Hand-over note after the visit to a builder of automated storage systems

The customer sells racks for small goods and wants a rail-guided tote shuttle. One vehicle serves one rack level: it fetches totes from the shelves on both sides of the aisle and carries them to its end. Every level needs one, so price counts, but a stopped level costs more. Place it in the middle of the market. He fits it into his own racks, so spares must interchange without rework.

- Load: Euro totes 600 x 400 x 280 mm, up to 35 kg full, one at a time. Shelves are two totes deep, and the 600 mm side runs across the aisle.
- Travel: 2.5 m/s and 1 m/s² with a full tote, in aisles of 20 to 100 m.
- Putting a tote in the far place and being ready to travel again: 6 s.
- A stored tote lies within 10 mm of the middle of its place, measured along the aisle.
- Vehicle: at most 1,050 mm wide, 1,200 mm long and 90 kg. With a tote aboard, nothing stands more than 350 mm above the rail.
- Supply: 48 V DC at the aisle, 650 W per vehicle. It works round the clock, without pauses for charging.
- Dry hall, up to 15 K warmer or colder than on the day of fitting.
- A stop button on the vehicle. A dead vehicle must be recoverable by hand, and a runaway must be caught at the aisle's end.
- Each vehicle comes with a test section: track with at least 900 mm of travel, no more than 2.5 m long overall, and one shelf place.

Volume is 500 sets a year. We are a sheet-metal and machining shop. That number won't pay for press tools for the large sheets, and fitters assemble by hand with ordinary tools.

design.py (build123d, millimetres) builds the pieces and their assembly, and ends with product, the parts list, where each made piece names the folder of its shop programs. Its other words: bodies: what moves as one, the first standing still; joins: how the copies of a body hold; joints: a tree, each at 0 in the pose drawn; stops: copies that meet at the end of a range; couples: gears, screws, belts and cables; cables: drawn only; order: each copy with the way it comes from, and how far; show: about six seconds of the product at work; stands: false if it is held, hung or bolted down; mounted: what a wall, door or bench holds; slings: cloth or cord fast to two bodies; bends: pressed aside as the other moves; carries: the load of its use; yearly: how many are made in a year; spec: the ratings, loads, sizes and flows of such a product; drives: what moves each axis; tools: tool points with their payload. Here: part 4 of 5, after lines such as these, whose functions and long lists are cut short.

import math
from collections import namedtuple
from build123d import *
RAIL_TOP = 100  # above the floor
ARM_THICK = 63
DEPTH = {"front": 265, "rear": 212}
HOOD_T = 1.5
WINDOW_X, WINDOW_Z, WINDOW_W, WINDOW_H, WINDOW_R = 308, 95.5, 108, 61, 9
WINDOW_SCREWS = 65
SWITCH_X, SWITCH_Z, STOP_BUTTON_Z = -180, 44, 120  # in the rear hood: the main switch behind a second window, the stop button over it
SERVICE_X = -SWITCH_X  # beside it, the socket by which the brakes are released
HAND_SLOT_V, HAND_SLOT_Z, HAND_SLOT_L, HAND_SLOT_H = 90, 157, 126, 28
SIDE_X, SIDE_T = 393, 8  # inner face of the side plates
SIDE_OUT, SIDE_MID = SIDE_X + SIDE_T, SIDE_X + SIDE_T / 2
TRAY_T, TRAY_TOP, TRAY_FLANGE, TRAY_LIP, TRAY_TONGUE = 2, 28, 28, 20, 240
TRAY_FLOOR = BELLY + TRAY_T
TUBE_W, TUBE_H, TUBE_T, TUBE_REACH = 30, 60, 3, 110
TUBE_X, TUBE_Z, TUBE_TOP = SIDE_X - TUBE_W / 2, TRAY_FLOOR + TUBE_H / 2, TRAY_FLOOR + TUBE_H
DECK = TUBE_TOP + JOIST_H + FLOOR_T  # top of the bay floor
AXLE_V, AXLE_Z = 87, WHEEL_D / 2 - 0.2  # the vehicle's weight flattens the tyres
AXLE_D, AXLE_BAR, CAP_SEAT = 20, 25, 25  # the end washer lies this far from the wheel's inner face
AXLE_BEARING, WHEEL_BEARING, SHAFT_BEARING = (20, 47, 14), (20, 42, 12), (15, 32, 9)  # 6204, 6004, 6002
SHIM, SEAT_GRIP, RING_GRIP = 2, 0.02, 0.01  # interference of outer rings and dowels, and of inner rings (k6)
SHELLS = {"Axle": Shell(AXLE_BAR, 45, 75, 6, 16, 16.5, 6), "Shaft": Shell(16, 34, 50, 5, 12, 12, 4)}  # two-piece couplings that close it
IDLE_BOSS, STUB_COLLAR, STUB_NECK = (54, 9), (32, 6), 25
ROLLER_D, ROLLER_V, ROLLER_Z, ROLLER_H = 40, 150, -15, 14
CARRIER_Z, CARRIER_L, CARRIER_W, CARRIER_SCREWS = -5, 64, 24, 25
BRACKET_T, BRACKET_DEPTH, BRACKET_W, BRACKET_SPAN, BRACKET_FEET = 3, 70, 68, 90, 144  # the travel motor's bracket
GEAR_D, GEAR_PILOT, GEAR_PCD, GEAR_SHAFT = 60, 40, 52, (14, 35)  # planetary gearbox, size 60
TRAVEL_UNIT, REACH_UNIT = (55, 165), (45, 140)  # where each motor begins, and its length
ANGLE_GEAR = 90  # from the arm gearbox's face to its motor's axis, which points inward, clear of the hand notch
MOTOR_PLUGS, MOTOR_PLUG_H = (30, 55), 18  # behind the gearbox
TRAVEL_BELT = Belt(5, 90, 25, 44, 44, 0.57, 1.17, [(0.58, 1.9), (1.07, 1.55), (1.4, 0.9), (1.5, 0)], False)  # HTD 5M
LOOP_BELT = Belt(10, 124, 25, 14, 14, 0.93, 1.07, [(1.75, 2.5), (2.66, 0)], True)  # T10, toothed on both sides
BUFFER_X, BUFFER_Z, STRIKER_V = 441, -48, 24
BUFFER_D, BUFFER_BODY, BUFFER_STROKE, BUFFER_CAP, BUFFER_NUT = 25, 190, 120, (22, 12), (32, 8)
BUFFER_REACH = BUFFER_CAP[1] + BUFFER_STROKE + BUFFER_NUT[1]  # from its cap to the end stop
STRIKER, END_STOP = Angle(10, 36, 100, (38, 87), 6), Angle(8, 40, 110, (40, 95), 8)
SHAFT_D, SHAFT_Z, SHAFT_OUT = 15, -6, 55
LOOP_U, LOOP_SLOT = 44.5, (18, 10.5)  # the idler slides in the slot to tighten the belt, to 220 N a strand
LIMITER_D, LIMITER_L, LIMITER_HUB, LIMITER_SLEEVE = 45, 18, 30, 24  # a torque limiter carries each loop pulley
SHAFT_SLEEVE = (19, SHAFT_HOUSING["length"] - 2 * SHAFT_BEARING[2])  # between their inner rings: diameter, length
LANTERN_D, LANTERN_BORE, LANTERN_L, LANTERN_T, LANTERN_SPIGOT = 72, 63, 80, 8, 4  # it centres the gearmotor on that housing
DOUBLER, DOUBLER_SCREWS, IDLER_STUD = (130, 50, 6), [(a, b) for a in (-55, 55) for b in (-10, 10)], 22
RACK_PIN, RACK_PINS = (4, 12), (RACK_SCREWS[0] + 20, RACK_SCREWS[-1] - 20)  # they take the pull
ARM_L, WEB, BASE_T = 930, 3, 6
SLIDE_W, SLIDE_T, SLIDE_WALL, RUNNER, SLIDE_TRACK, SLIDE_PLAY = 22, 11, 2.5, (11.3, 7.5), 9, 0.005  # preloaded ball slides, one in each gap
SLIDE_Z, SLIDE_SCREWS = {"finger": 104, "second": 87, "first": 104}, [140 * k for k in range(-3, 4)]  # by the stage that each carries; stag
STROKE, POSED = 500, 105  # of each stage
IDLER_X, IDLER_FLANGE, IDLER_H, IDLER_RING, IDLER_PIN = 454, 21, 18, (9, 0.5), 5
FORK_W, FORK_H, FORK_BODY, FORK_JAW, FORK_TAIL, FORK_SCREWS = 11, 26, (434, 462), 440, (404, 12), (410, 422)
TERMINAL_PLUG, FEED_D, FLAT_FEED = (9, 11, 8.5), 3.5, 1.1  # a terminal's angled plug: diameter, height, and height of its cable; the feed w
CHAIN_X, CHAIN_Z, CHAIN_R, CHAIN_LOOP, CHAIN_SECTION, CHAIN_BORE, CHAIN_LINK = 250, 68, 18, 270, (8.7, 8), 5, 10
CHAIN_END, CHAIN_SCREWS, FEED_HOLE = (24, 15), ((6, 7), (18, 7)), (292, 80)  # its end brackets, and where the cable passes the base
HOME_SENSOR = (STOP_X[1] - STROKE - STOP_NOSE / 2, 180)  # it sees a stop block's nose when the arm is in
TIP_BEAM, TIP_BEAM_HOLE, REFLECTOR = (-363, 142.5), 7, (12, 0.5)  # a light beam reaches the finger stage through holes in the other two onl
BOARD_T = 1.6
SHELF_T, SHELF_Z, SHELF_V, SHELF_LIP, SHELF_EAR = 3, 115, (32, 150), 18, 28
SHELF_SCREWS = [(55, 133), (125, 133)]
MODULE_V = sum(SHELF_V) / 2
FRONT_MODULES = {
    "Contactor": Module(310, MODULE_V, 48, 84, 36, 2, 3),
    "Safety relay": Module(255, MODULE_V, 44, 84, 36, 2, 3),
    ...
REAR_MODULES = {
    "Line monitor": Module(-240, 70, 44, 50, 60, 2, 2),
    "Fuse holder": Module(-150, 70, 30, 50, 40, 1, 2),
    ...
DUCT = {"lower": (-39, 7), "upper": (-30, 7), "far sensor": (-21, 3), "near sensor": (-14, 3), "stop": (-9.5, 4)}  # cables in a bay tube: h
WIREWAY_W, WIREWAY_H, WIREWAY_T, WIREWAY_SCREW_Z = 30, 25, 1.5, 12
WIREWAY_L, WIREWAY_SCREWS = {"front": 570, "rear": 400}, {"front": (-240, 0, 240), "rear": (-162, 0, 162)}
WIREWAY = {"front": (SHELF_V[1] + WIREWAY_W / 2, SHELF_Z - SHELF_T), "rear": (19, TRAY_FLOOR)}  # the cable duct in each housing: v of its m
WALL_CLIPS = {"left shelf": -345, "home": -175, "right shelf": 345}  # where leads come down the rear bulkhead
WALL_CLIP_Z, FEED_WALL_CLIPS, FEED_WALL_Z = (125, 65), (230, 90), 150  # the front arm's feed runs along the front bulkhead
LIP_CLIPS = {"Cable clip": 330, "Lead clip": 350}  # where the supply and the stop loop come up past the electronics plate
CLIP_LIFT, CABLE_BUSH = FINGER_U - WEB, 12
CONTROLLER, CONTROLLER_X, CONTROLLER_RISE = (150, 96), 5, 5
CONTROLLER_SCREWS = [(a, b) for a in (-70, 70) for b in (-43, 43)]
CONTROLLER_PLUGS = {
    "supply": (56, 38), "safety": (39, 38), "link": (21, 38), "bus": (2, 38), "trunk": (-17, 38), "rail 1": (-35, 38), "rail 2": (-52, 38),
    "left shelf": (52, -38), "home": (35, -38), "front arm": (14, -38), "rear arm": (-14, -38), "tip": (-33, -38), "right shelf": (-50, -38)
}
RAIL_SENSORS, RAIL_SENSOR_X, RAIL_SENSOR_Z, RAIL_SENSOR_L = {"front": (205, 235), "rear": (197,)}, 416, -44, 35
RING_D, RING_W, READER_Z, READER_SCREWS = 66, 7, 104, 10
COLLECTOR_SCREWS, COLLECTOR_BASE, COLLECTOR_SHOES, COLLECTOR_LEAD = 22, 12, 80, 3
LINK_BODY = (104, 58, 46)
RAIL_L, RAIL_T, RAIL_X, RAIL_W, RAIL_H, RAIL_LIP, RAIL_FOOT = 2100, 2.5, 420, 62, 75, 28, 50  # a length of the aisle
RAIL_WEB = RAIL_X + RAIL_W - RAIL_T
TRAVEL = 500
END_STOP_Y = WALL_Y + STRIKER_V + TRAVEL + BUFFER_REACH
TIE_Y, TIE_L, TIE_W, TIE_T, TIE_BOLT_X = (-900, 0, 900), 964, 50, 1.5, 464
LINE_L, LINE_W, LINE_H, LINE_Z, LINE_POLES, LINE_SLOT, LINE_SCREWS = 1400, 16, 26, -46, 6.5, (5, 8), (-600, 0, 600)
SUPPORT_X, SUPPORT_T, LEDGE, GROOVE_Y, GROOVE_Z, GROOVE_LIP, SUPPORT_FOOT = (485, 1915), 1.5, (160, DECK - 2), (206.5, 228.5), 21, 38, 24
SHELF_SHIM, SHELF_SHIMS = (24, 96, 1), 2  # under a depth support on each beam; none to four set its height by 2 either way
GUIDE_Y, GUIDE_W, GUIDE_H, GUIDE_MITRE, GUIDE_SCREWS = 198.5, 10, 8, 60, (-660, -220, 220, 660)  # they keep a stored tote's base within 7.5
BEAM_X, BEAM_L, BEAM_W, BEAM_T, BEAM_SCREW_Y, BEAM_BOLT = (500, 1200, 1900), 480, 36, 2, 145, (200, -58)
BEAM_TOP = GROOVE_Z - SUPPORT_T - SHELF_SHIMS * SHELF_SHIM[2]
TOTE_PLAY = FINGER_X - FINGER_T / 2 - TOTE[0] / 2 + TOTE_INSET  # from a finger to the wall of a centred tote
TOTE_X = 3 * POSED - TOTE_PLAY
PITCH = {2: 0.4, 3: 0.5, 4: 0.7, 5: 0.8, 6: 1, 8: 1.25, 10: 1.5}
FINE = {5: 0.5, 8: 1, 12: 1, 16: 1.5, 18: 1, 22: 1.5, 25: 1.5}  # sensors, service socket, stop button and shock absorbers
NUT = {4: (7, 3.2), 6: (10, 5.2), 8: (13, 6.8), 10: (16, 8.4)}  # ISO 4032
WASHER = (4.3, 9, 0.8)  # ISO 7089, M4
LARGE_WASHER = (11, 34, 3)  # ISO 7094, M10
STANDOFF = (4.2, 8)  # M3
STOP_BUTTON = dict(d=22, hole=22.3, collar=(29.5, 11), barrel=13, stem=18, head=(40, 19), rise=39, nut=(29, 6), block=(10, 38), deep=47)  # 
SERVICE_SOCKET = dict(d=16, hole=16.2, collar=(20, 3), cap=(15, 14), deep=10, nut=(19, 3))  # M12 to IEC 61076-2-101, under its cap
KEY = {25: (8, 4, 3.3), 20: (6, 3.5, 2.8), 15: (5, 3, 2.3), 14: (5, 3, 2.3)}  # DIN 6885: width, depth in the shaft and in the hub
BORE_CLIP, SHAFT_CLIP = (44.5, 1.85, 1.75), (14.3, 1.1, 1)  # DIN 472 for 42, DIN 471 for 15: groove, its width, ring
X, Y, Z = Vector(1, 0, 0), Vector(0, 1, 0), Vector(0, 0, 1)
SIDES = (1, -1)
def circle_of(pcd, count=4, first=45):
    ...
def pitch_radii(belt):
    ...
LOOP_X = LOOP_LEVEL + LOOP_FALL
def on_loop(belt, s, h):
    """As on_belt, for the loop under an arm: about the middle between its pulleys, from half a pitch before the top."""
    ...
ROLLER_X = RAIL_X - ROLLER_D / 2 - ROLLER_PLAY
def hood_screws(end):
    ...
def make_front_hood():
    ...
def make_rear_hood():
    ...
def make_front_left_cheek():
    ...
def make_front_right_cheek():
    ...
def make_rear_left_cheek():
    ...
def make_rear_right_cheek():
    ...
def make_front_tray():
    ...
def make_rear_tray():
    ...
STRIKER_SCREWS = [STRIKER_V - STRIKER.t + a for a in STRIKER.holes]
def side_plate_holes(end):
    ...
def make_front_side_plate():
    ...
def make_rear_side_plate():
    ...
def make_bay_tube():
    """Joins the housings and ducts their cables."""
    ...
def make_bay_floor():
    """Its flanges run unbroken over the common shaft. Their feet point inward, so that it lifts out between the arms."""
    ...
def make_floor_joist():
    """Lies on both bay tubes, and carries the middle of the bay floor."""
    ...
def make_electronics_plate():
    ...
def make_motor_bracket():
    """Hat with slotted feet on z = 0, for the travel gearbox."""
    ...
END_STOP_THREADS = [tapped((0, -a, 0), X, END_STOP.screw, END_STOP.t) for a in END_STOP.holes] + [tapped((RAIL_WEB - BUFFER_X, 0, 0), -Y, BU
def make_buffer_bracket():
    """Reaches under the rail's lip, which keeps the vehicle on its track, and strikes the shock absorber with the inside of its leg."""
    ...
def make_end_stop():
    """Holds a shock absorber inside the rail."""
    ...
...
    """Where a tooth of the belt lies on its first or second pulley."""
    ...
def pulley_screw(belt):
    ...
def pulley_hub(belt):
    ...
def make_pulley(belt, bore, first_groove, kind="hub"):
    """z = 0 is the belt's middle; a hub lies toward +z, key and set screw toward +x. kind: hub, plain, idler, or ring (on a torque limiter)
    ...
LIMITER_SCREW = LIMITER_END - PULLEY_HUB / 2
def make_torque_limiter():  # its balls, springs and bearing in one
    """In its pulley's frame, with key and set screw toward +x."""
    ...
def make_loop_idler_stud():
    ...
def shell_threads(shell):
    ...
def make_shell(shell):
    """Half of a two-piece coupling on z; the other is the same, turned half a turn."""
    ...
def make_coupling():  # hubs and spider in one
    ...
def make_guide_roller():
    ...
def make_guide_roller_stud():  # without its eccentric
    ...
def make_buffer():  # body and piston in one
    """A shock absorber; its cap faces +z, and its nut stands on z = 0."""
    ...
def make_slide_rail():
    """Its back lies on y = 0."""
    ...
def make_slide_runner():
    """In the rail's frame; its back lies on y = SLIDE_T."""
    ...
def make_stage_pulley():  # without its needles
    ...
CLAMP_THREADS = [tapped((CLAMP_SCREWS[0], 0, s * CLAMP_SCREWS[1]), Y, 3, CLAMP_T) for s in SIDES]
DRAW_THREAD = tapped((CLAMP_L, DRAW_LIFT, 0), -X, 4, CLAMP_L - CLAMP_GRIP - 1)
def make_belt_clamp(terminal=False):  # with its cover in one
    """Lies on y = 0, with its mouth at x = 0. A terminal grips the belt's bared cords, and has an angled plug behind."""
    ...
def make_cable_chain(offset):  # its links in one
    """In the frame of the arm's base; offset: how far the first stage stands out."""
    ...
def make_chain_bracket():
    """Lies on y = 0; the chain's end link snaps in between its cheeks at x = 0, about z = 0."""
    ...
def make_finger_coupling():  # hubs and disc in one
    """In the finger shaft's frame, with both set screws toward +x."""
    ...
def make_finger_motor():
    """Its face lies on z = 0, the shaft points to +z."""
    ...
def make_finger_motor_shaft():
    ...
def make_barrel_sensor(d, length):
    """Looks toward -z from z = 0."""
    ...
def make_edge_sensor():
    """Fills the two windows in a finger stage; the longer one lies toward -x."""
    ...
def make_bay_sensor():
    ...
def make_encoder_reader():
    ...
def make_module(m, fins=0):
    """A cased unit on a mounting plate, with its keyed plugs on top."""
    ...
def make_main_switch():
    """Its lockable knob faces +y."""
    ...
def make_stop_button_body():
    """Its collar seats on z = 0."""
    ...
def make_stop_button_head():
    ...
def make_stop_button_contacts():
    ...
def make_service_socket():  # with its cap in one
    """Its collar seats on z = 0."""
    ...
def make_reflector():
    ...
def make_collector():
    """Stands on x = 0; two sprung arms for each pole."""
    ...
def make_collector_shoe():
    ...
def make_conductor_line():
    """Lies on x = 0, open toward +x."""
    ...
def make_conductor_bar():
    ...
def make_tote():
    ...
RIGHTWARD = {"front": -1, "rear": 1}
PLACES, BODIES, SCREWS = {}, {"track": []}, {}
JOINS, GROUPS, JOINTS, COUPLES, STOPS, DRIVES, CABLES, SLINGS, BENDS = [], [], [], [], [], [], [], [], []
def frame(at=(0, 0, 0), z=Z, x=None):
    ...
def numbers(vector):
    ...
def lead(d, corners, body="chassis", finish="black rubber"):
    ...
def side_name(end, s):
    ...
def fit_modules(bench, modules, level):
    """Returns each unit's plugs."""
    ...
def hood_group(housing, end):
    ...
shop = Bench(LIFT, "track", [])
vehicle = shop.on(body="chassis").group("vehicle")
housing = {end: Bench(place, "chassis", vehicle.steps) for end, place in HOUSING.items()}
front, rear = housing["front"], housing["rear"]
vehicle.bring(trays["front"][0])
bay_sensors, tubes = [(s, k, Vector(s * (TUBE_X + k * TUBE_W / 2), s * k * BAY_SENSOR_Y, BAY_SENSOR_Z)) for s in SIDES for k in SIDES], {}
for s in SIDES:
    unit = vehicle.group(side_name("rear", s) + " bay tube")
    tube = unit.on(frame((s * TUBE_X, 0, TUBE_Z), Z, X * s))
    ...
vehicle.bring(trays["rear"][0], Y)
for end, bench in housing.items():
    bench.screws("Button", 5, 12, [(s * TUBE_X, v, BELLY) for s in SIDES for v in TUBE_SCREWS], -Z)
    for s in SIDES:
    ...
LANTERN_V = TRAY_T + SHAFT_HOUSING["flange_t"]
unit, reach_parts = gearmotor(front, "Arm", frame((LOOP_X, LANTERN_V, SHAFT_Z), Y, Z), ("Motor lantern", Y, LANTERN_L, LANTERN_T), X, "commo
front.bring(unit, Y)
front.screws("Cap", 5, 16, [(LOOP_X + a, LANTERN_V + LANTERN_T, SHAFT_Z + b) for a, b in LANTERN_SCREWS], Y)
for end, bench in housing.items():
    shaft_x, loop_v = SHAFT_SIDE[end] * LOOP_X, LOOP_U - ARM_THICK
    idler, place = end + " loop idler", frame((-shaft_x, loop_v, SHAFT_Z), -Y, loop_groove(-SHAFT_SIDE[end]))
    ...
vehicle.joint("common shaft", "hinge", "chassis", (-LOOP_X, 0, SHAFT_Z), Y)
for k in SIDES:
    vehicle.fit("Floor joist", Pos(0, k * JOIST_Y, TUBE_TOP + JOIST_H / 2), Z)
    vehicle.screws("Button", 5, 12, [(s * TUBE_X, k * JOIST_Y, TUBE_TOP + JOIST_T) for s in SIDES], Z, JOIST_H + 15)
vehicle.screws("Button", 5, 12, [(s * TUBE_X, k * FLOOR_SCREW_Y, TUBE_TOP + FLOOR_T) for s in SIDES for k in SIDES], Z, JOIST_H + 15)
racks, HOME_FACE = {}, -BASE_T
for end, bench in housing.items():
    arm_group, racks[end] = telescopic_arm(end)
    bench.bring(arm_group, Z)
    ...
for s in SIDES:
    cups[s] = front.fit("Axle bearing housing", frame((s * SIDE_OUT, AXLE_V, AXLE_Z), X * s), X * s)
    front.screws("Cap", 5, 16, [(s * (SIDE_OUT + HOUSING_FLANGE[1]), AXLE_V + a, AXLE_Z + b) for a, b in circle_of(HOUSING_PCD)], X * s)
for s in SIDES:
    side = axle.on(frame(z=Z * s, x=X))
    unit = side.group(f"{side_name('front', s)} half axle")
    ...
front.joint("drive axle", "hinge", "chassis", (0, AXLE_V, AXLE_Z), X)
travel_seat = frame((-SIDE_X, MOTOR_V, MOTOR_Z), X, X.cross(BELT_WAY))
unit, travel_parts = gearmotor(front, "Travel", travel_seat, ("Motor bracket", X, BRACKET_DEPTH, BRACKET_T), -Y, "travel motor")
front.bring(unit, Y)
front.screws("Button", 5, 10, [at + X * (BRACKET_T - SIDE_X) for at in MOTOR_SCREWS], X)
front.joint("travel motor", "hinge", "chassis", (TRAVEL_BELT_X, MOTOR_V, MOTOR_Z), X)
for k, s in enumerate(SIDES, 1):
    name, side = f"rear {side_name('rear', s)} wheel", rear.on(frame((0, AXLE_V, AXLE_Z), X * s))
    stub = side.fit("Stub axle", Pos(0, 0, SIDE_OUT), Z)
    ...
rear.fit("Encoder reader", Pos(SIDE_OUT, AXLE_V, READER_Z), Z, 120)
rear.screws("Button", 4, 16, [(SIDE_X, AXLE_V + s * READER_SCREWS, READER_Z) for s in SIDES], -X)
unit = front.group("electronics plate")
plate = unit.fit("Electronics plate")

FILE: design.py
for a, b in CONTROLLER_SCREWS:
    unit.fit("Board standoff", Pos(CONTROLLER_X + a, MODULE_V + b, SHELF_Z - SHELF_T), -Z, 12, (plate, "press"))
duct_level = WIREWAY["front"][1] + WIREWAY_SCREW_Z
unit.fit("Cable duct", Pos(0, *WIREWAY["front"]), Y, 40)
unit.screws("Button", 4, 8, [(x, SHELF_V[1] + WIREWAY_T, duct_level) for x in WIREWAY_SCREWS["front"]], Y)
unit.step([unit.place("Nut M4", frame((x, SHELF_V[1] - SHELF_T, duct_level), -Y)) for x in WIREWAY_SCREWS["front"]], -Y, 10)
for piece, x in LIP_CLIPS.items():
    unit.fit(piece, frame((x, SHELF_V[1], duct_level), -X, Z), Y, 20, (plate, "glue"))
front.bring(unit, Z, 200)
for s in SIDES:
    front.screws("Button", 5, 10, [(s * (SIDE_X - SHELF_T), v, z) for v, z in SHELF_SCREWS], X * -s)

# Guide rollers, buffer brackets and sensors on the side plates
strikers = {end: {} for end in housing}
for end, bench in housing.items():
    for s in SIDES:
        name, centre = f"{end} {side_name(end, s)} guide roller", Vector(s * ROLLER_X, ROLLER_V, ROLLER_Z)
        unit = bench.group(name)
        unit.fit("Roller carrier", frame((centre.X, ROLLER_V, CARRIER_Z), Z, X * s))
        unit.step([unit.place("Guide roller", Pos(centre), name), unit.place("Guide roller stud", Pos(centre))], -Z, 40)
        unit.fit("Nut M8", Pos(centre.X, ROLLER_V, CARRIER_Z + SIDE_T), Z, 20)
        bench.bring(unit, X * s, 90)
        bench.screws("Cap", 4, 16, [(s * SIDE_MID, ROLLER_V + k * CARRIER_SCREWS, CARRIER_Z) for k in SIDES], -Z)
        bench.joint(name, "hinge", "chassis", centre, Z)
        strikers[end][side_name(end, s)] = bench.fit("Buffer bracket", frame((s * SIDE_OUT, STRIKER_V - STRIKER.t, BUFFER_Z), Z * -s, X * s), X * s)
        bench.screws("Button", STRIKER.screw, 16, [(s * (SIDE_OUT + STRIKER.t), v, BUFFER_Z) for v in STRIKER_SCREWS], X * s)
        bench.fit("Shelf sensor", frame((s * (SIDE_OUT + 24), HAND_SLOT_V, HAND_SLOT_Z), X * -s), X * s, 80)
        bench.fit("Sensor nut M18", frame((s * SIDE_OUT, HAND_SLOT_V, HAND_SLOT_Z), X * s), X * s, 40)
    s = RIGHTWARD[end]
    for v in RAIL_SENSORS[end]:
        bench.fit("Rail sensor", frame((s * RAIL_SENSOR_X, v, RAIL_SENSOR_Z), X * -s), X * s, 70)
        bench.fit("Sensor nut M12", frame((s * SIDE_OUT, v, RAIL_SENSOR_Z), X * s), X * s, 30)

# Electrics and hoods
BOARD_TOP = SHELF_Z + CONTROLLER_RISE + BOARD_T
front.fit("Controller board", Pos(CONTROLLER_X, MODULE_V, SHELF_Z + CONTROLLER_RISE), Z, 200)
front.screws("Button", 3, 6, [(CONTROLLER_X + a, MODULE_V + b, BOARD_TOP) for a, b in CONTROLLER_SCREWS], Z)
plug = {**fit_modules(front, FRONT_MODULES, SHELF_Z), **fit_modules(rear, REAR_MODULES, TRAY_FLOOR)}
socket = {name: front.point(CONTROLLER_X + a, MODULE_V + b, BOARD_TOP + 1) for name, (a, b) in CONTROLLER_PLUGS.items()}
for end, bench in housing.items():
    for s in SIDES:  # when the harness lies in the tubes
        bench.fit("Tube grommet", Pos(s * TUBE_X, TUBE_REACH, TUBE_Z), Y, 8, (tubes[s * RIGHTWARD[end]], "press"))
    bench.bring(hood_group(bench, end), Z)
    for way in (Y, Z):
        bench.screws("Button", 4, 8, [at for at, out in hood_screws(end) if out == way], way)

# The track takes the vehicle from its rear end
track, supports = shop.group("track"), []
for k, s in enumerate(SIDES):
    rail = track.on(frame((s * RAIL_X, 0, 0), Z, X * s))
    if k == 0:
        rail.fit("Running rail")
        for y in TIE_Y:
            track.fit("Cross tie", Pos(0, y, -RAIL_TOP), -Z)
    else:
        rail.fit("Running rail", way=Z)
    track.screws("Button", 6, 10, [(s * TIE_BOLT_X, y, -RAIL_H - TIE_T) for y in TIE_Y], -Z)
    for y in TIE_Y:
        track.fit("Nut M6", Pos(s * TIE_BOLT_X, y, RAIL_T - RAIL_H), Z, 10)
line = track.on(Pos(-RAIL_WEB, 0, LINE_Z))
line.step([line.place("Conductor line")] + [line.place("Conductor bar", Pos(LINE_W - LINE_SLOT[1] - 2, 0, s * LINE_POLES)) for s in SIDES], X)
line.screws("Button", 4, 10, [(-RAIL_T, y, 0) for y in LINE_SCREWS], -X)
shop.bring(track)
for x in BEAM_X:
    shop.fit("Shelf beam", Pos(x, 0, -RAIL_TOP), Z, 200)
shop.screws("Button", 6, 12, [(RAIL_WEB, s * BEAM_BOLT[0], BEAM_BOLT[1]) for s in SIDES], -X)
for s in SIDES:
    shop.fit("Nut M6", frame((RAIL_WEB + RAIL_T + BEAM_T, s * BEAM_BOLT[0], BEAM_BOLT[1]), X), X, 10)
for end, k in RIGHTWARD.items():
    if end == "rear":
        shop.bring(vehicle, Y, RAIL_L)
    for s in SIDES:
        unit = shop.on(frame((s * RAIL_WEB, k * END_STOP_Y, BUFFER_Z), Z * s * k, X * -s)).group(f"{end} {side_name('rear', s)} end stop")
        seat = frame((RAIL_WEB - BUFFER_X, 0, 0), Y)
        unit.fit("End stop")
        buffer = unit.fit("Buffer", seat, Y, BUFFER_BODY)
        unit.fit("Buffer nut", seat, Y, BUFFER_REACH + 10)
        shop.bring(unit, Y * k)
        shop.screws("Button", END_STOP.screw, 12, [(s * (RAIL_WEB + RAIL_T), k * (END_STOP_Y + a), BUFFER_Z) for a in END_STOP.holes], X * s)
    STOPS.append({"joint": "travel", "at": k * TRAVEL, "between": [strikers[end]["left"], buffer]})
for s in SIDES:
    unit = shop.on(frame((SUPPORT_MID, 0, 0), Z, X * s)).group(("rear" if s > 0 else "front") + " depth support")
    supports.append(unit.fit("Depth support"))
    unit.fit("Tote guide", Pos(0, GUIDE_Y, LEDGE[1]), Z, 20)
    unit.screws("Button", 4, 8, [(x, GUIDE_Y, LEDGE[1] - SUPPORT_T) for x in GUIDE_SCREWS], -Z)
    for n in range(SHELF_SHIMS):
        shop.step([shop.place("Shelf shim", frame((x, s * BEAM_SCREW_Y, BEAM_TOP + n * SHELF_SHIM[2]), Z, X * s)) for x in BEAM_X], Y * s, SHELF_SHIM[1] + 10)
    shop.bring(unit, X, SUPPORT_L + 20)
    shop.screws("Button", 4, 12, [(x, s * BEAM_SCREW_Y, GROOVE_Z) for x in BEAM_X], Z)
    for x in BEAM_X:
        shop.fit("Nut M4", frame((x, s * BEAM_SCREW_Y, BEAM_TOP - BEAM_T), -Z), -Z, 10)
shop.fit("Tote", Pos(TOTE_X, 0, DECK), [X * 40, Z * 300], body="tote")
RAISED = {f"{end} {side} finger": -90 for end in DEPTH for side in ("left", "right")}
shop.joint("tote", "slide", "chassis", (TOTE_X, 0, DECK), X, [-TOTE_X, 3 * (STROKE - POSED)], loose=True, after=RAISED)
# The vehicle travels an aisle of 20 to 100 m; here its range ends with the length of track
# It is captive in its rails, and is run in and out at their end
JOINTS.insert(0, {"name": "travel", "type": "slide", "on": "track", "moves": "chassis", "at": [0, 0, RAIL_TOP], "axis": [0, 1, 0], "range": [-TRAVEL, TRAVEL],
                  "after": {"reach": -POSED, "tote": -TOTE_X}})  # it travels only with the arms home and the load aboard


# ======== Harness

def hop(start, end, height):
    """From a plug, or along a list of corners, to that height, across, and down."""
    start = start if isinstance(start, list) else [start]
    return [*start, Vector(start[-1].X, start[-1].Y, RAIL_TOP + height), Vector(end.X, end.Y, RAIL_TOP + height), end]


def over(d, start, end, height, finish="black rubber"):
    lead(d, hop(start, end, height), finish=finish)


def ducted(end, lane, d, *ends, finish="black rubber"):
    """Through one of the sixteen lanes of a housing's duct. Each end is a plug that it rises from, or the corners by which it comes."""
    (v, low), ways = WIREWAY[end], []
    line = housing[end].point(0, v + 5 * (lane % 4) - 6.5, low + 5 * (lane // 4) + 7.5)
    last = [way[-1] if isinstance(way, list) else way for way in ends]
    for way, here, there in zip(ends, last, last[::-1]):
        if isinstance(way, list):
            ways.append([*way, Vector(here.X, line.Y, line.Z)])
        else:
            ways.append(hop(way, Vector(here.X + math.copysign(5 * d, there.X - here.X), line.Y, line.Z), HOP[end] + 3.4 * d))
    lead(d, ways[0] + ways[1][::-1], finish=finish)


def from_tube(at, x, lane, to):
    """Out through the tube's grommet, and inward short of the guide roller, to an x and v."""
    z, d = DUCT[lane]
    return [at(x, TUBE_REACH + 4 + 3.2 * d, z), at(*to, z)]


def to_chain(at):
    """From the housing through the arm's base, to the plug at the upper end of the cable chain."""
    (x, z), v, level = FEED_HOLE, -BASE_T - SLIDE_T / 2, CHAIN_Z + CHAIN_R
    return [at(x, 16, z), at(x, v, z), at(CHAIN_X + CHAIN_END[0], v, level)]


F, R, POWER, SIGNAL, SAFETY, BUS = front.point, rear.point, "orange rubber", "grey rubber", "yellow rubber", "purple rubber"
HOP, WALL_V, LIP_V = {"front": 160, "rear": -20}, TRAY_T + CLIP_LIFT, SHELF_V[1] + CLIP_LIFT  # over the plugs of each housing; where the clips hold a lead
hub_plugs, monitor, relay, contactor = (plug[name] for name in ("Sensor hub", "Line monitor", "Safety relay", "Contactor"))
drives, upper, lower = (plug["Arm servo drive"], plug["Travel servo drive"]), DUCT["upper"][0], DUCT["lower"][0]

# 48 V
inlet = [(-SIDE_X - 2, 0, LINE_Z + COLLECTOR_LEAD), *[(8 - TUBE_X, y, z) for y, z in ((0, LINE_Z + COLLECTOR_LEAD), (40, LINE_Z + COLLECTOR_LEAD), (90, upper), (190, upper))], (-TUBE_X, 240, upper)]
over(7, [*map(shop.point, inlet), *from_tube(R, -TUBE_X, "upper", (-325, 132))], monitor[0], 36, POWER)
over(7, monitor[1], plug["Capacitor module"][0], 60, POWER)
over(7, plug["Capacitor module"][1], plug["Fuse holder"][1], 60, POWER)
over(7, plug["Fuse holder"][0], plug["Main switch"][1], 106, POWER)
rear_run, front_run = from_tube(R, -TUBE_X, "lower", (-300, 132)), from_tube(F, TUBE_X, "upper", (LIP_CLIPS["Cable clip"], LIP_V))
over(7, [*hop(plug["Main switch"][0], rear_run[1], 106), rear_run[0], shop.point(-TUBE_X, 120, lower), shop.point(-TUBE_X, 50, upper), *front_run], contactor[3], 184, POWER)
over(4, contactor[4], plug["Converter"][3], 178, POWER)
ducted("front", 2, 5, contactor[0], drives[0][1], finish=POWER)
ducted("front", 3, 7, contactor[1], drives[1][1], finish=POWER)
over(4, drives[1][4], plug["Brake resistor"][0], 176, POWER)
arm_plugs = [F(LOOP_X - REACH_UNIT[0] - z, LANTERN_V + LANTERN_L + ANGLE_GEAR, SHAFT_Z + GEAR_D / 2 + MOTOR_PLUG_H) for z in MOTOR_PLUGS]
ducted("front", 13, 6, drives[0][0], arm_plugs[:1], finish=POWER)
ducted("front", 5, 5, drives[0][2], arm_plugs[1:], finish="green rubber")
for d, port, z, finish in zip((6, 5), (2, 0), MOTOR_PLUGS, (POWER, "green rubber")):
    way = [front.on(travel_seat).point(GEAR_D / 2 + MOTOR_PLUG_H + out, 0, BRACKET_DEPTH + TRAVEL_UNIT[0] + z) for out in (0, 20)]
    over(d, way, drives[1][port], HOP["front"] + 3.4 * d, finish)

# The stop loop
button = DEPTH["rear"] - STOP_BUTTON["deep"]
over(4, [R(SWITCH_X, button, STOP_BUTTON_Z), R(SWITCH_X, button - 45, STOP_BUTTON_Z)], monitor[3], 90, SAFETY)
rear_run, front_run = from_tube(R, -TUBE_X, "stop", (-345, 120)), from_tube(F, TUBE_X, "stop", (LIP_CLIPS["Lead clip"], 128))
over(4, [*hop(monitor[2], rear_run[1], 26), rear_run[0], *front_run, F(LIP_CLIPS["Lead clip"], LIP_V, DUCT["stop"][0])], relay[1], 174, SAFETY)
over(3, relay[5], contactor[5], 170, SAFETY)
over(3, relay[4], drives[0][5], 184, SAFETY)
ducted("front", 11, 3, relay[3], drives[1][3], finish=SAFETY)
ducted("front", 4, 4, relay[0], socket["safety"], finish=SAFETY)

# The brake release
inlet = [R(SERVICE_X, v, STOP_BUTTON_Z) for v in (DEPTH["rear"] - SERVICE_SOCKET["deep"], 140)]
rear_run, front_run = from_tube(R, TUBE_X, "stop", (335, 140)), from_tube(F, -TUBE_X, "stop", (-298, 158.5))
ducted("front", 8, 4, [*hop(inlet, rear_run[1], 70), rear_run[0], *front_run], drives[1][6], finish="blue rubber")
ducted("front", 14, 4, drives[1][7], drives[0][6], finish="blue rubber")

# 24 V and signals in the front housing
ducted("front", 0, 4, plug["Converter"][0], socket["supply"], finish=POWER)
over(3, drives[0][4], socket["bus"], 170, BUS)
ducted("front", 9, 3, drives[0][3], drives[1][5], finish=BUS)
link_back = DEPTH["front"] - HOOD_T - LINK_BODY[2] - 4
ducted("front", 10, 4, [F(WINDOW_X, link_back, WINDOW_Z), F(WINDOW_X, WIREWAY["front"][0] + 3.5, WINDOW_Z)], socket["link"], finish=BUS)
tail, beside_plate = RAIL_SENSOR_X - RAIL_SENSOR_L, RAIL_SENSOR_X - RAIL_SENSOR_L - 11.5  # clear of the hand notch
for k, v in enumerate(RAIL_SENSORS["front"]):
    low = RAIL_SENSOR_Z - 4 * k
    ducted("front", 5 + 4 * k, 3.5, [F(-tail, v, RAIL_SENSOR_Z), F(-beside_plate, v, RAIL_SENSOR_Z), F(-beside_plate, 172, low), F(-300, 163.5, low)], socket[f"rail {k + 1}"], finish=SIGNAL)
for s, name in ((1, "left shelf"), (-1, "right shelf")):
    way = [(SIDE_OUT - 36, HAND_SLOT_V), (SIDE_OUT - 58, HAND_SLOT_V), (SIDE_OUT - 58, 130), (295, WIREWAY["front"][0] + 3.5)]
    ducted("front", 6, 3.5, [F(s * x, v, HAND_SLOT_Z) for x, v in way], socket[name], finish=SIGNAL)
ducted("front", 15, 3, [F(HOME_SENSOR[0], v, HOME_SENSOR[1]) for v in (HOME_FACE + 30, WIREWAY["front"][0] + 8.5)], socket["home"], finish=SIGNAL)
tip_lead = [(TIP_BEAM[0], HOME_FACE + RAIL_SENSOR_L), (TIP_BEAM[0], 46), (-310, 46)]
ducted("front", 7, 3, [F(x, v, TIP_BEAM[1]) for x, v in (*tip_lead, (-310, WIREWAY["front"][0] + 8.5))], socket["tip"], finish=SIGNAL)

# The arms' feeds, and the trunk to the sensor hub
clipped = [F(x, WALL_V, FEED_WALL_Z) for x in (FEED_HOLE[0], FEED_WALL_CLIPS[1] - 20)]
lead(FEED_D, [socket["front arm"], Vector(socket["front arm"].X, socket["front arm"].Y, clipped[0].Z), *clipped[::-1], *to_chain(F)])
rear_run, front_run = from_tube(R, TUBE_X, "lower", (345, 132)), from_tube(F, -TUBE_X, "lower", (-316, 158.5))
ducted("front", 12, FEED_D, socket["rear arm"], [*hop(to_chain(R)[::-1], rear_run[1], 50), rear_run[0], *front_run])
rear_run, front_run = from_tube(R, TUBE_X, "upper", (325, 132)), from_tube(F, -TUBE_X, "upper", (-308, 158.5))
ducted("front", 0, 7, [*hop(hub_plugs[4], rear_run[1], 18), rear_run[0], *front_run], socket["trunk"], finish=SIGNAL)

# Sensors in the rear housing
over(3.5, [R(x, v, RAIL_SENSOR_Z) for x, v in ((tail, RAIL_SENSORS["rear"][0]), (beside_plate, RAIL_SENSORS["rear"][0]), (beside_plate, 146), (290, 140))], hub_plugs[3], -8, SIGNAL)

down = {name: [R(x, WALL_V, z) for z in (HAND_SLOT_Z, 40)] for name, x in WALL_CLIPS.items()}
for s, name in ((1, "right shelf"), (-1, "left shelf")):
    down[name][:0] = [R(s * (SIDE_OUT - 36), HAND_SLOT_V, HAND_SLOT_Z), R(WALL_CLIPS[name], HAND_SLOT_V, HAND_SLOT_Z)]
over(3.5, down["right shelf"][:-1], hub_plugs[11], 30, SIGNAL)
ducted("rear", 1, 3.5, down["left shelf"], hub_plugs[6], finish=SIGNAL)
ducted("rear", 7, 3, [*[R(x, v, TIP_BEAM[1]) for x, v in tip_lead], R(*tip_lead[-1], 20)], hub_plugs[8], finish=SIGNAL)
ducted("rear", 4, 3, [*[R(HOME_SENSOR[0], HOME_FACE + v, HOME_SENSOR[1]) for v in (30, 48)], *down["home"]], hub_plugs[7], finish=SIGNAL)
over(3.5, [R(SIDE_OUT, AXLE_V, READER_Z), R(SIDE_X - 18, AXLE_V, READER_Z)], hub_plugs[10], 30, SIGNAL)
for (s, k, at), port in zip(bay_sensors, (5, 2, 1, 0)):
    start, lane = shop.point(at), "near sensor" if at.Y > 0 else "far sensor"
    inside = Vector(s * TUBE_X, start.Y, start.Z)
    drop = [inside + Y * 30, shop.point(inside.X, inside.Y + 70, DUCT[lane][0])] * (at.Y < 0)
    way = [start, inside, *drop, *from_tube(R, s * TUBE_X, lane, (s * 354, 120))]
    if s > 0:
        over(3, way, hub_plugs[port], 8, SIGNAL)
    else:
        ducted("rear", 2 + port, 3, [*way, R(-354, 60, TRAY_FLOOR + 7.5)], hub_plugs[port], finish=SIGNAL)


def copies(piece, shape):
    return [place * shape for place in PLACES[piece]]


def screw_copies(piece):
    return copies(piece, make_screw(*SCREWS[piece]))


if __name__ == "__main__":
    assembly = Compound(children=[
        *copies("Front hood", make_front_hood()),  # Front hood
        *copies("Rear hood", make_rear_hood()),  # Rear hood
        *copies("Front left cheek", make_front_left_cheek()),  # Front left cheek
        *copies("Front right cheek", make_front_right_cheek()),  # Front right cheek
        *copies("Rear left cheek", make_rear_left_cheek()),  # Rear left cheek
        *copies("Rear right cheek", make_rear_right_cheek()),  # Rear right cheek
        *copies("Front tray", make_front_tray()),  # Front tray
        *copies("Rear tray", make_rear_tray()),  # Rear tray
        *copies("Front side plate", make_front_side_plate()),  # Front side plate
        *copies("Rear side plate", make_rear_side_plate()),  # Rear side plate
        *copies("Bay tube", make_bay_tube()),  # Bay tube
        *copies("Bay floor", make_bay_floor()),  # Bay floor
        *copies("Floor joist", make_floor_joist()),  # Floor joist
        *copies("Electronics plate", make_electronics_plate()),  # Electronics plate
        *copies("Motor bracket", make_motor_bracket()),  # Motor bracket
        *copies("Motor lantern", make_motor_lantern()),  # Motor lantern
        *copies("Buffer bracket", make_buffer_bracket()),  # Buffer bracket
        *copies("End stop", make_end_stop()),  # End stop
        *copies("Drive hub", make_drive_hub()),  # Drive hub
        *copies("Idle hub", make_idle_hub()),  # Idle hub
        *copies("Drive tyre", make_tyre()),  # Drive tyre
        *copies("Idle tyre", make_tyre()),  # Idle tyre
        *copies("Half axle", make_half_axle()),  # Half axle
        *copies("Stub axle", make_stub_axle()),  # Stub axle
        *copies("Axle bearing housing", make_axle_bearing_housing()),  # Axle bearing housing
        *copies("Shaft bearing housing", make_shaft_bearing_housing()),  # Shaft bearing housing
        *copies("Roller carrier", make_roller_carrier()),  # Roller carrier
        *copies("Half shaft", make_half_shaft()),  # Half shaft
        *copies("Belt backing", make_belt_backing()),  # Belt backing
        *copies("Idler doubler", make_idler_doubler()),  # Idler doubler
        *copies("Rack", make_rack()),  # Rack
        *copies("Arm base", make_arm_base()),  # Arm base
        *copies("First stage", make_first_stage()),  # First stage
        *copies("Second stage", make_second_stage()),  # Second stage
        *copies("Finger stage", make_finger_stage()),  # Finger stage
        *copies("Slide spacer", make_slide_spacer()),  # Slide spacer
        *copies("Pulley fork", make_pulley_fork()),  # Pulley fork
        *copies("Clamp riser", make_clamp_riser()),  # Clamp riser
        *copies("Tension block", make_tension_block()),  # Tension block
        *copies("Stop block", make_stop_block()),  # Stop block
        *copies("Stage buffer", make_stage_buffer()),  # Stage buffer
        *copies("Finger block", make_finger_block()),  # Finger block
        *copies("Finger motor mount", make_finger_motor_mount()),  # Finger motor mount
        *copies("Finger", make_finger()),  # Finger
        *copies("Finger shaft", make_finger_shaft()),  # Finger shaft
        *copies("Tip shoe", make_tip_shoe()),  # Tip shoe
        *copies("Finger board", make_finger_board()),  # Finger board
        *copies("Controller board", make_controller_board()),  # Controller board
        *copies("Running rail", make_running_rail()),  # Running rail
        *copies("Cross tie", make_cross_tie()),  # Cross tie
        *copies("Depth support", make_depth_support()),  # Depth support
        *copies("Shelf shim", make_shelf_shim()),  # Shelf shim
        *copies("Tote guide", make_tote_guide()),  # Tote guide
        *copies("Shelf beam", make_shelf_beam()),  # Shelf beam
        *copies("Window trim", make_window_trim()),  # Window trim
        *copies("Grip trim", make_grip_trim()),  # Grip trim
        *copies("Blind rivet", make_blind_rivet()),  # Blind rivet
        *copies("Data link", make_data_link()),  # Data link
        *copies("Data link cap", make_data_link_cap()),  # Data link cap
        *copies("Data link lamp", make_data_link_lamp()),  # Data link lamp
        *copies("Travel gearbox", make_travel_gearbox()),  # Travel gearbox
        *copies("Travel motor", make_servo(TRAVEL_UNIT)),  # Travel motor
        *copies("Travel gearbox shaft", make_gearbox_shaft()),  # Travel gearbox shaft
        *copies("Arm gearbox", make_arm_gearbox()),  # Arm gearbox
        *copies("Arm motor", make_servo(REACH_UNIT)),  # Arm motor
        *copies("Arm gearbox shaft", make_gearbox_shaft()),  # Arm gearbox shaft
        *copies("Travel belt", make_belt(TRAVEL_BELT)),  # Travel belt
        *copies("Axle pulley", make_pulley(TRAVEL_BELT, AXLE_BAR, groove_angle(TRAVEL_BELT, False))),  # Axle pulley
        *copies("Motor pulley", make_pulley(TRAVEL_BELT, GEAR_SHAFT[0], groove_angle(TRAVEL_BELT, True), "plain")),  # Motor pulley
        *copies("Loop belt", make_belt(LOOP_BELT, on_loop)),  # Loop belt
        *copies("Loop pulley", make_pulley(LOOP_BELT, LIMITER_SLEEVE, 0, "ring")),  # Loop pulley
        *copies("Torque limiter", make_torque_limiter()),  # Torque limiter
        *copies("Loop idler", make_pulley(LOOP_BELT, 12, 0, "idler")),  # Loop idler
        *copies("Loop idler stud", make_loop_idler_stud()),  # Loop idler stud
        *copies("Motor coupling", make_coupling()),  # Motor coupling
        *copies("Axle coupling shell", make_shell(SHELLS["Axle"])),  # Axle coupling shell
        *copies("Shaft coupling shell", make_shell(SHELLS["Shaft"])),  # Shaft coupling shell
        *copies("Axle bearing inner ring", make_bearing_ring(AXLE_BEARING, False)),  # Axle bearing inner ring
        *copies("Axle bearing outer ring", make_bearing_ring(AXLE_BEARING, True)),  # Axle bearing outer ring
        *copies("Wheel bearing inner ring", make_bearing_ring(WHEEL_BEARING, False)),  # Wheel bearing inner ring
        *copies("Wheel bearing outer ring", make_bearing_ring(WHEEL_BEARING, True)),  # Wheel bearing outer ring
        *copies("Shaft bearing inner ring", make_bearing_ring(SHAFT_BEARING, False)),  # Shaft bearing inner ring
        *copies("Shaft bearing outer ring", make_bearing_ring(SHAFT_BEARING, True)),  # Shaft bearing outer ring
        *copies("Axle shim", make_ring(AXLE_D, 28, SHIM)),  # Axle shim
        *copies("Shaft sleeve", make_ring(SHAFT_D + 0.1, *SHAFT_SLEEVE)),  # Shaft sleeve
        *copies("End washer", make_ring(8.4, 24, 2)),  # End washer
        *copies("Hub circlip", make_circlip(37, BORE_CLIP[0], BORE_CLIP[2])),  # Hub circlip
        *copies("Shaft circlip", make_circlip(SHAFT_CLIP[0], 18.5, SHAFT_CLIP[2])),  # Shaft circlip
        *copies("Key 5x12", make_key(SHAFT_D, 12)),  # Key 5x12
        *copies("Key 5x20", make_key(SHAFT_D, 20)),  # Key 5x20
        *copies("Key 6x28", make_key(AXLE_D, 28)),  # Key 6x28
        *copies("Key 8x32", make_key(AXLE_BAR, 32)),  # Key 8x32
        *copies("Guide roller", make_guide_roller()),  # Guide roller
        *copies("Guide roller stud", make_guide_roller_stud()),  # Guide roller stud
        *copies("Buffer", make_buffer()),  # Buffer
        *copies("Buffer nut", make_hexagon(*BUFFER_NUT, BUFFER_D)),  # Buffer nut
        *copies("Slide rail", make_slide_rail()),  # Slide rail
        *copies("Slide runner", make_slide_runner()),  # Slide runner
        *copies("Stage pulley", make_stage_pulley()),  # Stage pulley
        *copies("Leading stage belt", make_stage_belt(POSED)),  # Leading stage belt
        *copies("Trailing stage belt", make_stage_belt(-POSED)),  # Trailing stage belt
        *copies("Leading conductor belt", make_stage_belt(POSED)),  # Leading conductor belt
        *copies("Trailing conductor belt", make_stage_belt(-POSED)),  # Trailing conductor belt
        *copies("Belt clamp", make_belt_clamp()),  # Belt clamp
        *copies("Belt terminal", make_belt_clamp(terminal=True)),  # Belt terminal
        *copies("Pulley pin", make_pin(IDLER_PIN, FORK_H)),  # Pulley pin
        *copies("Rack pin", make_ring(2.4, *RACK_PIN)),  # Rack pin
        *copies("Base dowel", make_pin(5, 8)),  # Base dowel
        *copies("Finger pin", make_ring(1.2, 2, 12)),  # Finger pin
        *copies("Finger bush", make_bush()),  # Finger bush
        *copies("Finger gearmotor", make_finger_motor()),  # Finger gearmotor
        *copies("Finger gearmotor shaft", make_finger_motor_shaft()),  # Finger gearmotor shaft
        *copies("Finger coupling", make_finger_coupling()),  # Finger coupling
        *copies("Front cable chain", make_cable_chain(-POSED)),  # Front cable chain
        *copies("Rear cable chain", make_cable_chain(POSED)),  # Rear cable chain
        *copies("Chain bracket", make_chain_bracket()),  # Chain bracket
        *copies("Finger switch", make_barrel_sensor(5, 25)),  # Finger switch
        *copies("Home switch", make_barrel_sensor(8, 30)),  # Home switch
        *copies("Tip sensor", make_barrel_sensor(12, RAIL_SENSOR_L)),  # Tip sensor
        *copies("Reflector", make_reflector()),  # Reflector
        *copies("Rail sensor", make_barrel_sensor(12, RAIL_SENSOR_L)),  # Rail sensor
        *copies("Shelf sensor", make_barrel_sensor(18, 60)),  # Shelf sensor
        *copies("Sensor nut M12", make_hexagon(17, 4, 12)),  # Sensor nut M12
        *copies("Sensor nut M18", make_hexagon(24, 4, 18)),  # Sensor nut M18
        *copies("Sensor nut M5", make_hexagon(8, 2.5, 5)),  # Sensor nut M5
        *copies("Sensor nut M8", make_hexagon(13, 4, 8)),  # Sensor nut M8
        *copies("Load edge sensor", make_edge_sensor()),  # Load edge sensor
        *copies("Bay sensor", make_bay_sensor()),  # Bay sensor
        *copies("Encoder ring", make_ring(IDLE_BOSS[0] + 0.1, RING_D, RING_W)),  # Encoder ring
        *copies("Encoder reader", make_encoder_reader()),  # Encoder reader
        *copies("Contactor", make_module(FRONT_MODULES["Contactor"])),  # Contactor
        *copies("Safety relay", make_module(FRONT_MODULES["Safety relay"])),  # Safety relay
        *copies("Converter", make_module(FRONT_MODULES["Converter"], fins=4)),  # Converter
        *copies("Arm servo drive", make_module(FRONT_MODULES["Arm servo drive"], fins=4)),  # Arm servo drive
        *copies("Travel servo drive", make_module(FRONT_MODULES["Travel servo drive"], fins=5)),  # Travel servo drive
        *copies("Brake resistor", make_module(FRONT_MODULES["Brake resistor"], fins=3)),  # Brake resistor
        *copies("Line monitor", make_module(REAR_MODULES["Line monitor"])),  # Line monitor
        *copies("Main switch", make_main_switch()),  # Main switch
        *copies("Stop button body", make_stop_button_body()),  # Stop button body
        *copies("Stop button head", make_stop_button_head()),  # Stop button head
        *copies("Stop button nut", make_ring(STOP_BUTTON["d"], *STOP_BUTTON["nut"])),  # Stop button nut
        *copies("Stop button contacts", make_stop_button_contacts()),  # Stop button contacts
        *copies("Service socket", make_service_socket()),  # Service socket
        *copies("Service socket nut", make_hexagon(*SERVICE_SOCKET["nut"], SERVICE_SOCKET["d"])),  # Service socket nut
        *copies("Fuse holder", make_module(REAR_MODULES["Fuse holder"])),  # Fuse holder
        *copies("Capacitor module", make_module(REAR_MODULES["Capacitor module"])),  # Capacitor module
        *copies("Sensor hub", make_module(REAR_MODULES["Sensor hub"])),  # Sensor hub
        *copies("Current collector", make_collector()),  # Current collector
        *copies("Collector shoe", make_collector_shoe()),  # Collector shoe
        *copies("Conductor line", make_conductor_line()),  # Conductor line
        *copies("Conductor bar", make_conductor_bar()),  # Conductor bar
        *copies("Tote", make_tote()),  # Tote
        *copies("Rivet nut", make_rivet_nut()),  # Rivet nut
        *copies("Cable bush", make_cable_bush()),  # Cable bush
        *copies("Tube grommet", make_tube_grommet()),  # Tube grommet
        *copies("Lead clip", make_clip(4)),  # Lead clip
        *copies("Cable clip", make_clip(7)),  # Cable clip
        *copies("Cable duct", make_cable_duct("front")),  # Cable duct
        *copies("Short cable duct", make_cable_duct("rear")),  # Short cable duct
        *copies("Clinch nut M4", make_clinch_nut()),  # Clinch nut M4
        *copies("Board standoff", make_ring(3, *STANDOFF)),  # Board standoff
        *copies("Washer M4", make_ring(*WASHER)),  # Washer M4
        *copies("Washer M10", make_ring(*LARGE_WASHER)),  # Washer M10
        *copies("Nut M4", make_hexagon(*NUT[4], 4)),  # Nut M4
        *copies("Nut M6", make_hexagon(*NUT[6], 6)),  # Nut M6
        *copies("Nut M8", make_hexagon(*NUT[8], 8)),  # Nut M8
        *copies("Nut M10", make_hexagon(*NUT[10], 10)),  # Nut M10
        *screw_copies("Button screw M3x6"),  # Button screw M3x6
        *screw_copies("Button screw M4x8"),  # Button screw M4x8
        *screw_copies("Button screw M4x10"),  # Button screw M4x10
        *screw_copies("Button screw M4x12"),  # Button screw M4x12
        *screw_copies("Button screw M4x16"),  # Button screw M4x16
        *screw_copies("Button screw M5x8"),  # Button screw M5x8
        *screw_copies("Button screw M5x10"),  # Button screw M5x10
        *screw_copies("Button screw M5x12"),  # Button screw M5x12
        *screw_copies("Button screw M5x16"),  # Button screw M5x16
        *screw_copies("Button screw M5x25"),  # Button screw M5x25
        *screw_copies("Button screw M6x10"),  # Button screw M6x10
        *screw_copies("Button screw M6x12"),  # Button screw M6x12
        *screw_copies("Button screw M6x16"),  # Button screw M6x16
        *screw_copies("Button screw M8x12"),  # Button screw M8x12
        *screw_copies("Button screw M8x16"),  # Button screw M8x16
        *screw_copies("Cap screw M2x10"),  # Cap screw M2x10
        *screw_copies("Cap screw M3x12"),  # Cap screw M3x12
        *screw_copies("Cap screw M3x14"),  # Cap screw M3x14
        *screw_copies("Cap screw M4x16"),  # Cap screw M4x16
        *screw_copies("Cap screw M4x30"),  # Cap screw M4x30
        *screw_copies("Cap screw M5x12"),  # Cap screw M5x12
        *screw_copies("Cap screw M5x16"),  # Cap screw M5x16
        *screw_copies("Cap screw M6x16"),  # Cap screw M6x16
        *screw_copies("Cap screw M8x12"),  # Cap screw M8x12
        *screw_copies("Set screw M3x4"),  # Set screw M3x4
        *screw_copies("Set screw M3x6"),  # Set screw M3x6
        *screw_copies("Set screw M4x5"),  # Set screw M4x5
        *screw_copies("Set screw M4x6"),  # Set screw M4x6
        *screw_copies("Sunk screw M3x6"),  # Sunk screw M3x6
        *screw_copies("Sunk screw M3x8"),  # Sunk screw M3x8
        *screw_copies("Sunk screw M3x10"),  # Sunk screw M3x10
        *screw_copies("Sunk screw M3x12"),  # Sunk screw M3x12
        *screw_copies("Sunk screw M3x25"),  # Sunk screw M3x25
        *screw_copies("Sunk screw M4x10"),  # Sunk screw M4x10
    ])


def made(folder, material, finish, **more):
    return {"folder": folder, "material": material, "finish": finish, **more}


def bought(name, material, finish, grams, **more):
    return {"bought": name, "material": material, "finish": finish, "grams": grams, **more}


def thread(d, start, end, male=False, pitch=None):
    return {"male": male, "d": d, "pitch": pitch or PITCH[d], "from": numbers(start), "to": numbers(end)}


def threads_of(holes):
    return [thread(h.d, h.at, h.at + h.along * h.thread, pitch=h.pitch) for h in holes if h.thread]


def pulley_thread(belt, bore, hub=True):
    z = pulley_screw(belt) * hub
    return [thread(4, (bore / 2 + KEY[bore][2], 0, z), (pulley_hub(belt) / 2 if hub else pitch_radii(belt)[0] - 1, 0, z))]


def barrel(name, d, length, grams):
    return bought(name, "brass", "nickel", grams, threads=[thread(d, (0, 0, 1), (0, 0, 0.8 * length), True, FINE[d])])


YELLOW, SHEET, PLATE, PROFILE, GALVANISED = "#f8dc00 paint", "aluminium 5052-H32", "aluminium 6061-T6", "aluminium 6063-T6", "galvanised steel DX51D"
TRAVEL_NAME = "brushless servo gear motor 48 V 400 W 1.27 N m, 3000 to 3600 rpm, with planetary gearbox 8:1 for 900 N radial, encoder and spring-applied brake 24 V"
REACH_NAME = "brushless servo gear motor 48 V 250 W 0.8 N m, 3000 to 3600 rpm, with right-angle planetary gearbox 16:1, multiturn absolute encoder and spring-applied brake 24 V"
FINGER_NAME = "planetary gear motor 16 mm, 24 V, 157:1, 40 rpm, 0.3 N m, encoder"
LINK_NAME, IDLER_NAME = "wireless data link 24 V 4 W with status lamp", "toothed idler pulley T10, 14 teeth, 25 mm belt, on ball bearings and an M10 stud"
ROLLER_NAME, COLLECTOR_NAME = "track roller 40 x 14, polyurethane tread, ball bearing, eccentric stud M8", "sprung double current collector, 2 poles, 32 A"
LINE_NAME, SLIDE_NAME = "insulated conductor line, 2 poles, 48 V 60 A", "preloaded telescopic ball slide 22 x 11 x 930, 510 each way, hardened tracks"
BELT_NAME = "open timing belt AT5, 16 wide, 1785 long, 357 teeth, polyurethane with twelve high-flex steel cords"
LIMITER_NAME = "timing pulley T10, 14 teeth, 25 mm belt, on a ball-detent torque limiter, 9 N m, that catches once a turn, bore 15, keyway"
SERVICE_NAME = "panel socket M12, 4 poles, 4 A, with M16 x 1.5 nut and cap"
STOP_NAME, BUFFER_NAME = "latching mushroom stop button, red, for a 22 mm hole, with two opening contacts", "hydraulic shock absorber M25 x 1.5, stroke 120, 300 J, with lock nut"
GEAR_THREADS = [thread(5, (a, b, 0), (a, b, 10)) for a, b in circle_of(GEAR_PCD)]
STANDARD = {"Cap": "ISO4762", "Button": "ISO7380", "Sunk": "ISO10642", "Set": "ISO4026"}
HOME, TOUCH = -POSED, TOTE_PLAY / 3  # TOUCH: stroke of a stage until a finger meets a centred tote

product = {
    "name": "Single-level tote shuttle",
    "yearly": 500,
    "pieces": {
        "Front hood": made("front_hood", SHEET, YELLOW),
        "Rear hood": made("rear_hood", SHEET, YELLOW),
        **{f"{end} {side} cheek": made(f"{end.lower()}_{side}_cheek", SHEET, YELLOW) for end in ("Front", "Rear") for side in ("left", "right")},
        "Front tray": made("front_tray", GALVANISED, "zinc steel"),
        "Rear tray": made("rear_tray", GALVANISED, "zinc steel"),
        "Front side plate": made("front_side_plate", PLATE, "black anodised", threads=threads_of(side_plate_holes("front"))),
        "Rear side plate": made("rear_side_plate", PLATE, "black anodised", threads=threads_of(side_plate_holes("rear"))),
        "Bay tube": made("bay_tube", PROFILE, "aluminium"),
        "Bay floor": made("bay_floor", "stainless steel 304", "stainless steel"),
        "Floor joist": made("floor_joist", PROFILE, "aluminium"),
        "Electronics plate": made("electronics_plate", SHEET, "aluminium"),
        "Motor bracket": made("motor_bracket", "mild steel S235", "zinc steel"),
        "Motor lantern": made("motor_lantern", PLATE, "aluminium"),
        "Buffer bracket": made("buffer_bracket", "structural steel S355", "zinc steel"),
        "End stop": made("end_stop", "structural steel S355", "zinc steel", threads=threads_of(END_STOP_THREADS)),
        "Drive hub": made("drive_hub", PLATE, "black anodised"),
        "Idle hub": made("idle_hub", PLATE, "black anodised"),
        "Drive tyre": made("drive_tyre", "TPU", "#303030 rubber"),
        "Idle tyre": made("idle_tyre", "TPU", "#303030 rubber"),
        "Half axle": made("half_axle", "steel C45", "steel"),
        "Stub axle": made("stub_axle", "steel C45", "blackened steel"),
        "Axle bearing housing": made("axle_bearing_housing", PLATE, "aluminium"),
        "Shaft bearing housing": made("shaft_bearing_housing", PLATE, "aluminium"),
        "Roller carrier": made("roller_carrier", PLATE, "aluminium"),
        "Half shaft": made("half_shaft", "steel C45", "steel"),
        "Belt backing": made("belt_backing", PLATE, "dark grey anodised aluminium"),
        "Idler doubler": made("idler_doubler", "mild steel S235", "zinc steel"),
        "Rack": made("rack", PLATE, "aluminium"),
        "Arm base": made("arm_base", PLATE, "aluminium", threads=threads_of(base_holes())),
        "First stage": made("first_stage", PROFILE, "aluminium"),
        "Second stage": made("second_stage", SHEET, "aluminium"),
        "Finger stage": made("finger_stage", SHEET, "aluminium"),
        "Slide spacer": made("slide_spacer", PROFILE, "aluminium"),
        "Pulley fork": made("pulley_fork", PLATE, "aluminium"),
        "Clamp riser": made("clamp_riser", PLATE, "aluminium"),
        "Tension block": made("tension_block", PLATE, "aluminium"),
        "Stop block": made("stop_block", "mild steel S235", "zinc steel"),
        "Stage buffer": made("stage_buffer", "rubber PU", "black rubber"),
        "Finger block": made("finger_block", PLATE, "aluminium", threads=threads_of(BLOCK_FIXING + BLOCK_SENSOR)),
        "Finger motor mount": made("finger_motor_mount", PLATE, "aluminium"),
        "Finger": made("finger", "stainless steel 304", "stainless steel"),
        "Finger shaft": made("finger_shaft", "stainless steel 303", "stainless steel"),
        "Tip shoe": made("tip_shoe", "acetal (POM)", "black plastic"),
        "Finger board": made("finger_board", "FR4", "green plastic"),
        "Controller board": made("controller_board", "FR4", "green plastic"),
        "Running rail": made("running_rail", GALVANISED, "zinc steel"),
        "Cross tie": made("cross_tie", GALVANISED, "zinc steel"),
        "Depth support": made("depth_support", GALVANISED, "zinc steel"),
        "Shelf shim": made("shelf_shim", GALVANISED, "zinc steel"),
        "Tote guide": made("tote_guide", PROFILE, "aluminium"),
        "Shelf beam": made("shelf_beam", GALVANISED, "zinc steel"),
        "Window trim": bought("edge trim for 1.5 mm sheet, ring", "rubber EPDM", "black rubber", 4),
        "Grip trim": bought("edge trim for 1.5 mm sheet, clip-on", "rubber EPDM", "black rubber", 3),
        "Blind rivet": bought("blind rivet ISO 15977 3.2 x 6, painted head", "aluminium AlMg3.5", YELLOW, 0.35, set=True),
        "Data link": bought(LINK_NAME, "ABS", "#262a3a plastic", 260, threads=[thread(4, (s * WINDOW_SCREWS, 0, 0), (s * WINDOW_SCREWS, -10, 0)) for s in SIDES]),
        "Data link cap": bought(LINK_NAME, "PC", "#b8b8c8 plastic", 15),
        "Data link lamp": bought(LINK_NAME, "PC", "white plastic", 1),
        "Travel gearbox": bought(TRAVEL_NAME, "steel", "steel", 850, threads=GEAR_THREADS),
        "Travel motor": bought(TRAVEL_NAME, "steel", "black paint", 1800),
        "Travel gearbox shaft": bought(TRAVEL_NAME, "steel C45", "steel", 70),
        "Arm gearbox": bought(REACH_NAME, "steel", "steel", 1700, threads=GEAR_THREADS),
        "Arm motor": bought(REACH_NAME, "steel", "black paint", 1400),
        "Arm gearbox shaft": bought(REACH_NAME, "steel C45", "steel", 70),
        "Travel belt": bought("timing belt round-tooth 5 mm, 25 wide, endless, 450 long, 90 teeth", "rubber", "black rubber", 41, flexible=True),
        "Axle pulley": bought("timing pulley HTD 5M, 44 teeth, 25 mm belt, bore 25, keyway", "aluminium 6061", "aluminium", 290, threads=pulley_thread(TRAVEL_BELT, AXLE_BAR)),
        "Motor pulley": bought("timing pulley HTD 5M, 44 teeth, 25 mm belt, without hub, bore 14, keyway", "aluminium 6061", "aluminium", 275, threads=pulley_thread(TRAVEL_BELT, GEAR_SHAFT[0], False)),
        "Loop belt": bought("timing belt T10, toothed on both sides, 25 wide, steel cords, polyamide facing, endless, 1240 long, 124 teeth", "rubber", "black rubber", 175, flexible=True),
        "Loop pulley": bought(LIMITER_NAME, "aluminium 6061", "aluminium", 75),
        "Torque limiter": bought(LIMITER_NAME, "steel", "blackened steel", 230, threads=[thread(4, (SHAFT_D / 2 + KEY[SHAFT_D][2], 0, LIMITER_SCREW), (LIMITER_HUB / 2, 0, LIMITER_SCREW))]),
        "Loop idler": bought(IDLER_NAME, "aluminium 6061", "aluminium", 110),
        "Loop idler stud": bought(IDLER_NAME, "steel", "zinc steel", 65, threads=[thread(10, (0, 0, LOOP_U - ARM_THICK), (0, 0, LOOP_U - ARM_THICK - IDLER_STUD), True)]),
        "Motor coupling": bought("backlash-free jaw coupling 40 x 45, 21 N m, clamp hubs, bores 15 and 14, keyway", "aluminium 6061", "black anodised aluminium", 130),
        **{f"{name} coupling shell": bought(f"half of a two-piece rigid clamp coupling {shell.outside} x {shell.length}, bore {shell.bore}", "steel C45", "blackened steel", grams,
                                            threads=[thread(h.d, h.at, h.at + h.along * h.depth) for h in shell_threads(shell)]) for (name, shell), grams in zip(SHELLS.items(), (280, 115))},
        **{f"{piece} bearing {ring} ring": {"bought": f"BEARING {size}"} for piece, size in (("Axle", 6204), ("Wheel", 6004), ("Shaft", 6002)) for ring in ("inner", "outer")},
        "Axle shim": bought("shim ring DIN 988 20 x 28 x 2", "steel", "steel", 4.7),
        "Shaft sleeve": bought("spacer sleeve 15 x 19 x 14, ground faces", "steel", "steel", 11),
        "End washer": bought("large washer ISO 7093 M8, 8.4 x 24 x 2", "steel", "zinc steel", 6.2),
        "Hub circlip": bought("bore circlip DIN 472 42 x 1.75, groove 44.5 x 1.85", "spring steel", "blackened spring steel", 5.4, flexible=True),
        "Shaft circlip": bought("shaft circlip DIN 471 15 x 1, groove 14.3 x 1.1", "spring steel", "blackened spring steel", 0.7, flexible=True),
        **{f"Key {w}x{length}": bought(f"round-ended key DIN 6885 A, {w} x {h} x {length}", "steel C45", "bright steel", round(w * h * length * 0.0074, 1)) for w, h, length in ((5, 5, 12), (5, 5, 20), (6, 6, 28), (8, 7, 32))},
        "Guide roller": bought(ROLLER_NAME, "polyurethane", "black rubber", 38),
        "Guide roller stud": bought(ROLLER_NAME, "steel", "steel", 30, threads=[thread(8, (0, 0, CARRIER_Z - ROLLER_Z + SIDE_T), (0, 0, CARRIER_Z - ROLLER_Z + SIDE_T + 10), True)]),
        "Buffer": bought(BUFFER_NAME, "steel", "blackened steel", 580, threads=[thread(BUFFER_D, (0, 0, BUFFER_NUT[1] + 1 - BUFFER_BODY), (0, 0, BUFFER_NUT[1]), True, FINE[BUFFER_D])]),
        "Buffer nut": bought(BUFFER_NAME, "steel", "blackened steel", 25, threads=[thread(BUFFER_D, (0, 0, 0), (0, 0, BUFFER_NUT[1]), pitch=FINE[BUFFER_D])]),

        "Slide rail": bought(SLIDE_NAME, "steel", "zinc steel", 700, threads=[thread(3, (x, 0, 0), (x, SLIDE_WALL, 0)) for x in SLIDE_SCREWS]),
        "Slide runner": bought(SLIDE_NAME, "steel", "zinc steel", 530, threads=[thread(3, (x, SLIDE_T, 0), (x, SLIDE_T - RUNNER[1], 0)) for x in SLIDE_SCREWS]),
        "Stage pulley": bought("flanged idler pulley AT5, 12 teeth, 16 mm belt, on a needle bearing with thrust rings, bore 5", "aluminium 6061", "aluminium", 11),
        **{f"{place} stage belt": bought(BELT_NAME, "TPU", "black rubber", 94, flexible=True) for place in ("Leading", "Trailing")},
        **{f"{place} conductor belt": bought(BELT_NAME + ", insulated from each other to carry current, three to each of four lines of 1 A", "TPU", "black rubber", 94, flexible=True) for place in ("Leading", "Trailing")},
        "Belt clamp": bought("toothed end clamp for timing belt AT5, 16 wide", "aluminium 6061", "aluminium", 17, threads=threads_of([*CLAMP_THREADS, DRAW_THREAD])),
        "Belt terminal": bought("insulated end clamp for a conductor belt AT5, 16 wide, with 4 contacts for its cords, angled plug and brass inserts", "PA6-GF30", "black plastic", 12, threads=threads_of(CLAMP_THREADS)),
        "Pulley pin": bought("hardened dowel pin 5 m6 x 26, steel, ISO 8734", "bearing steel 100Cr6", "steel", 4),  # the pulley's needles run on it
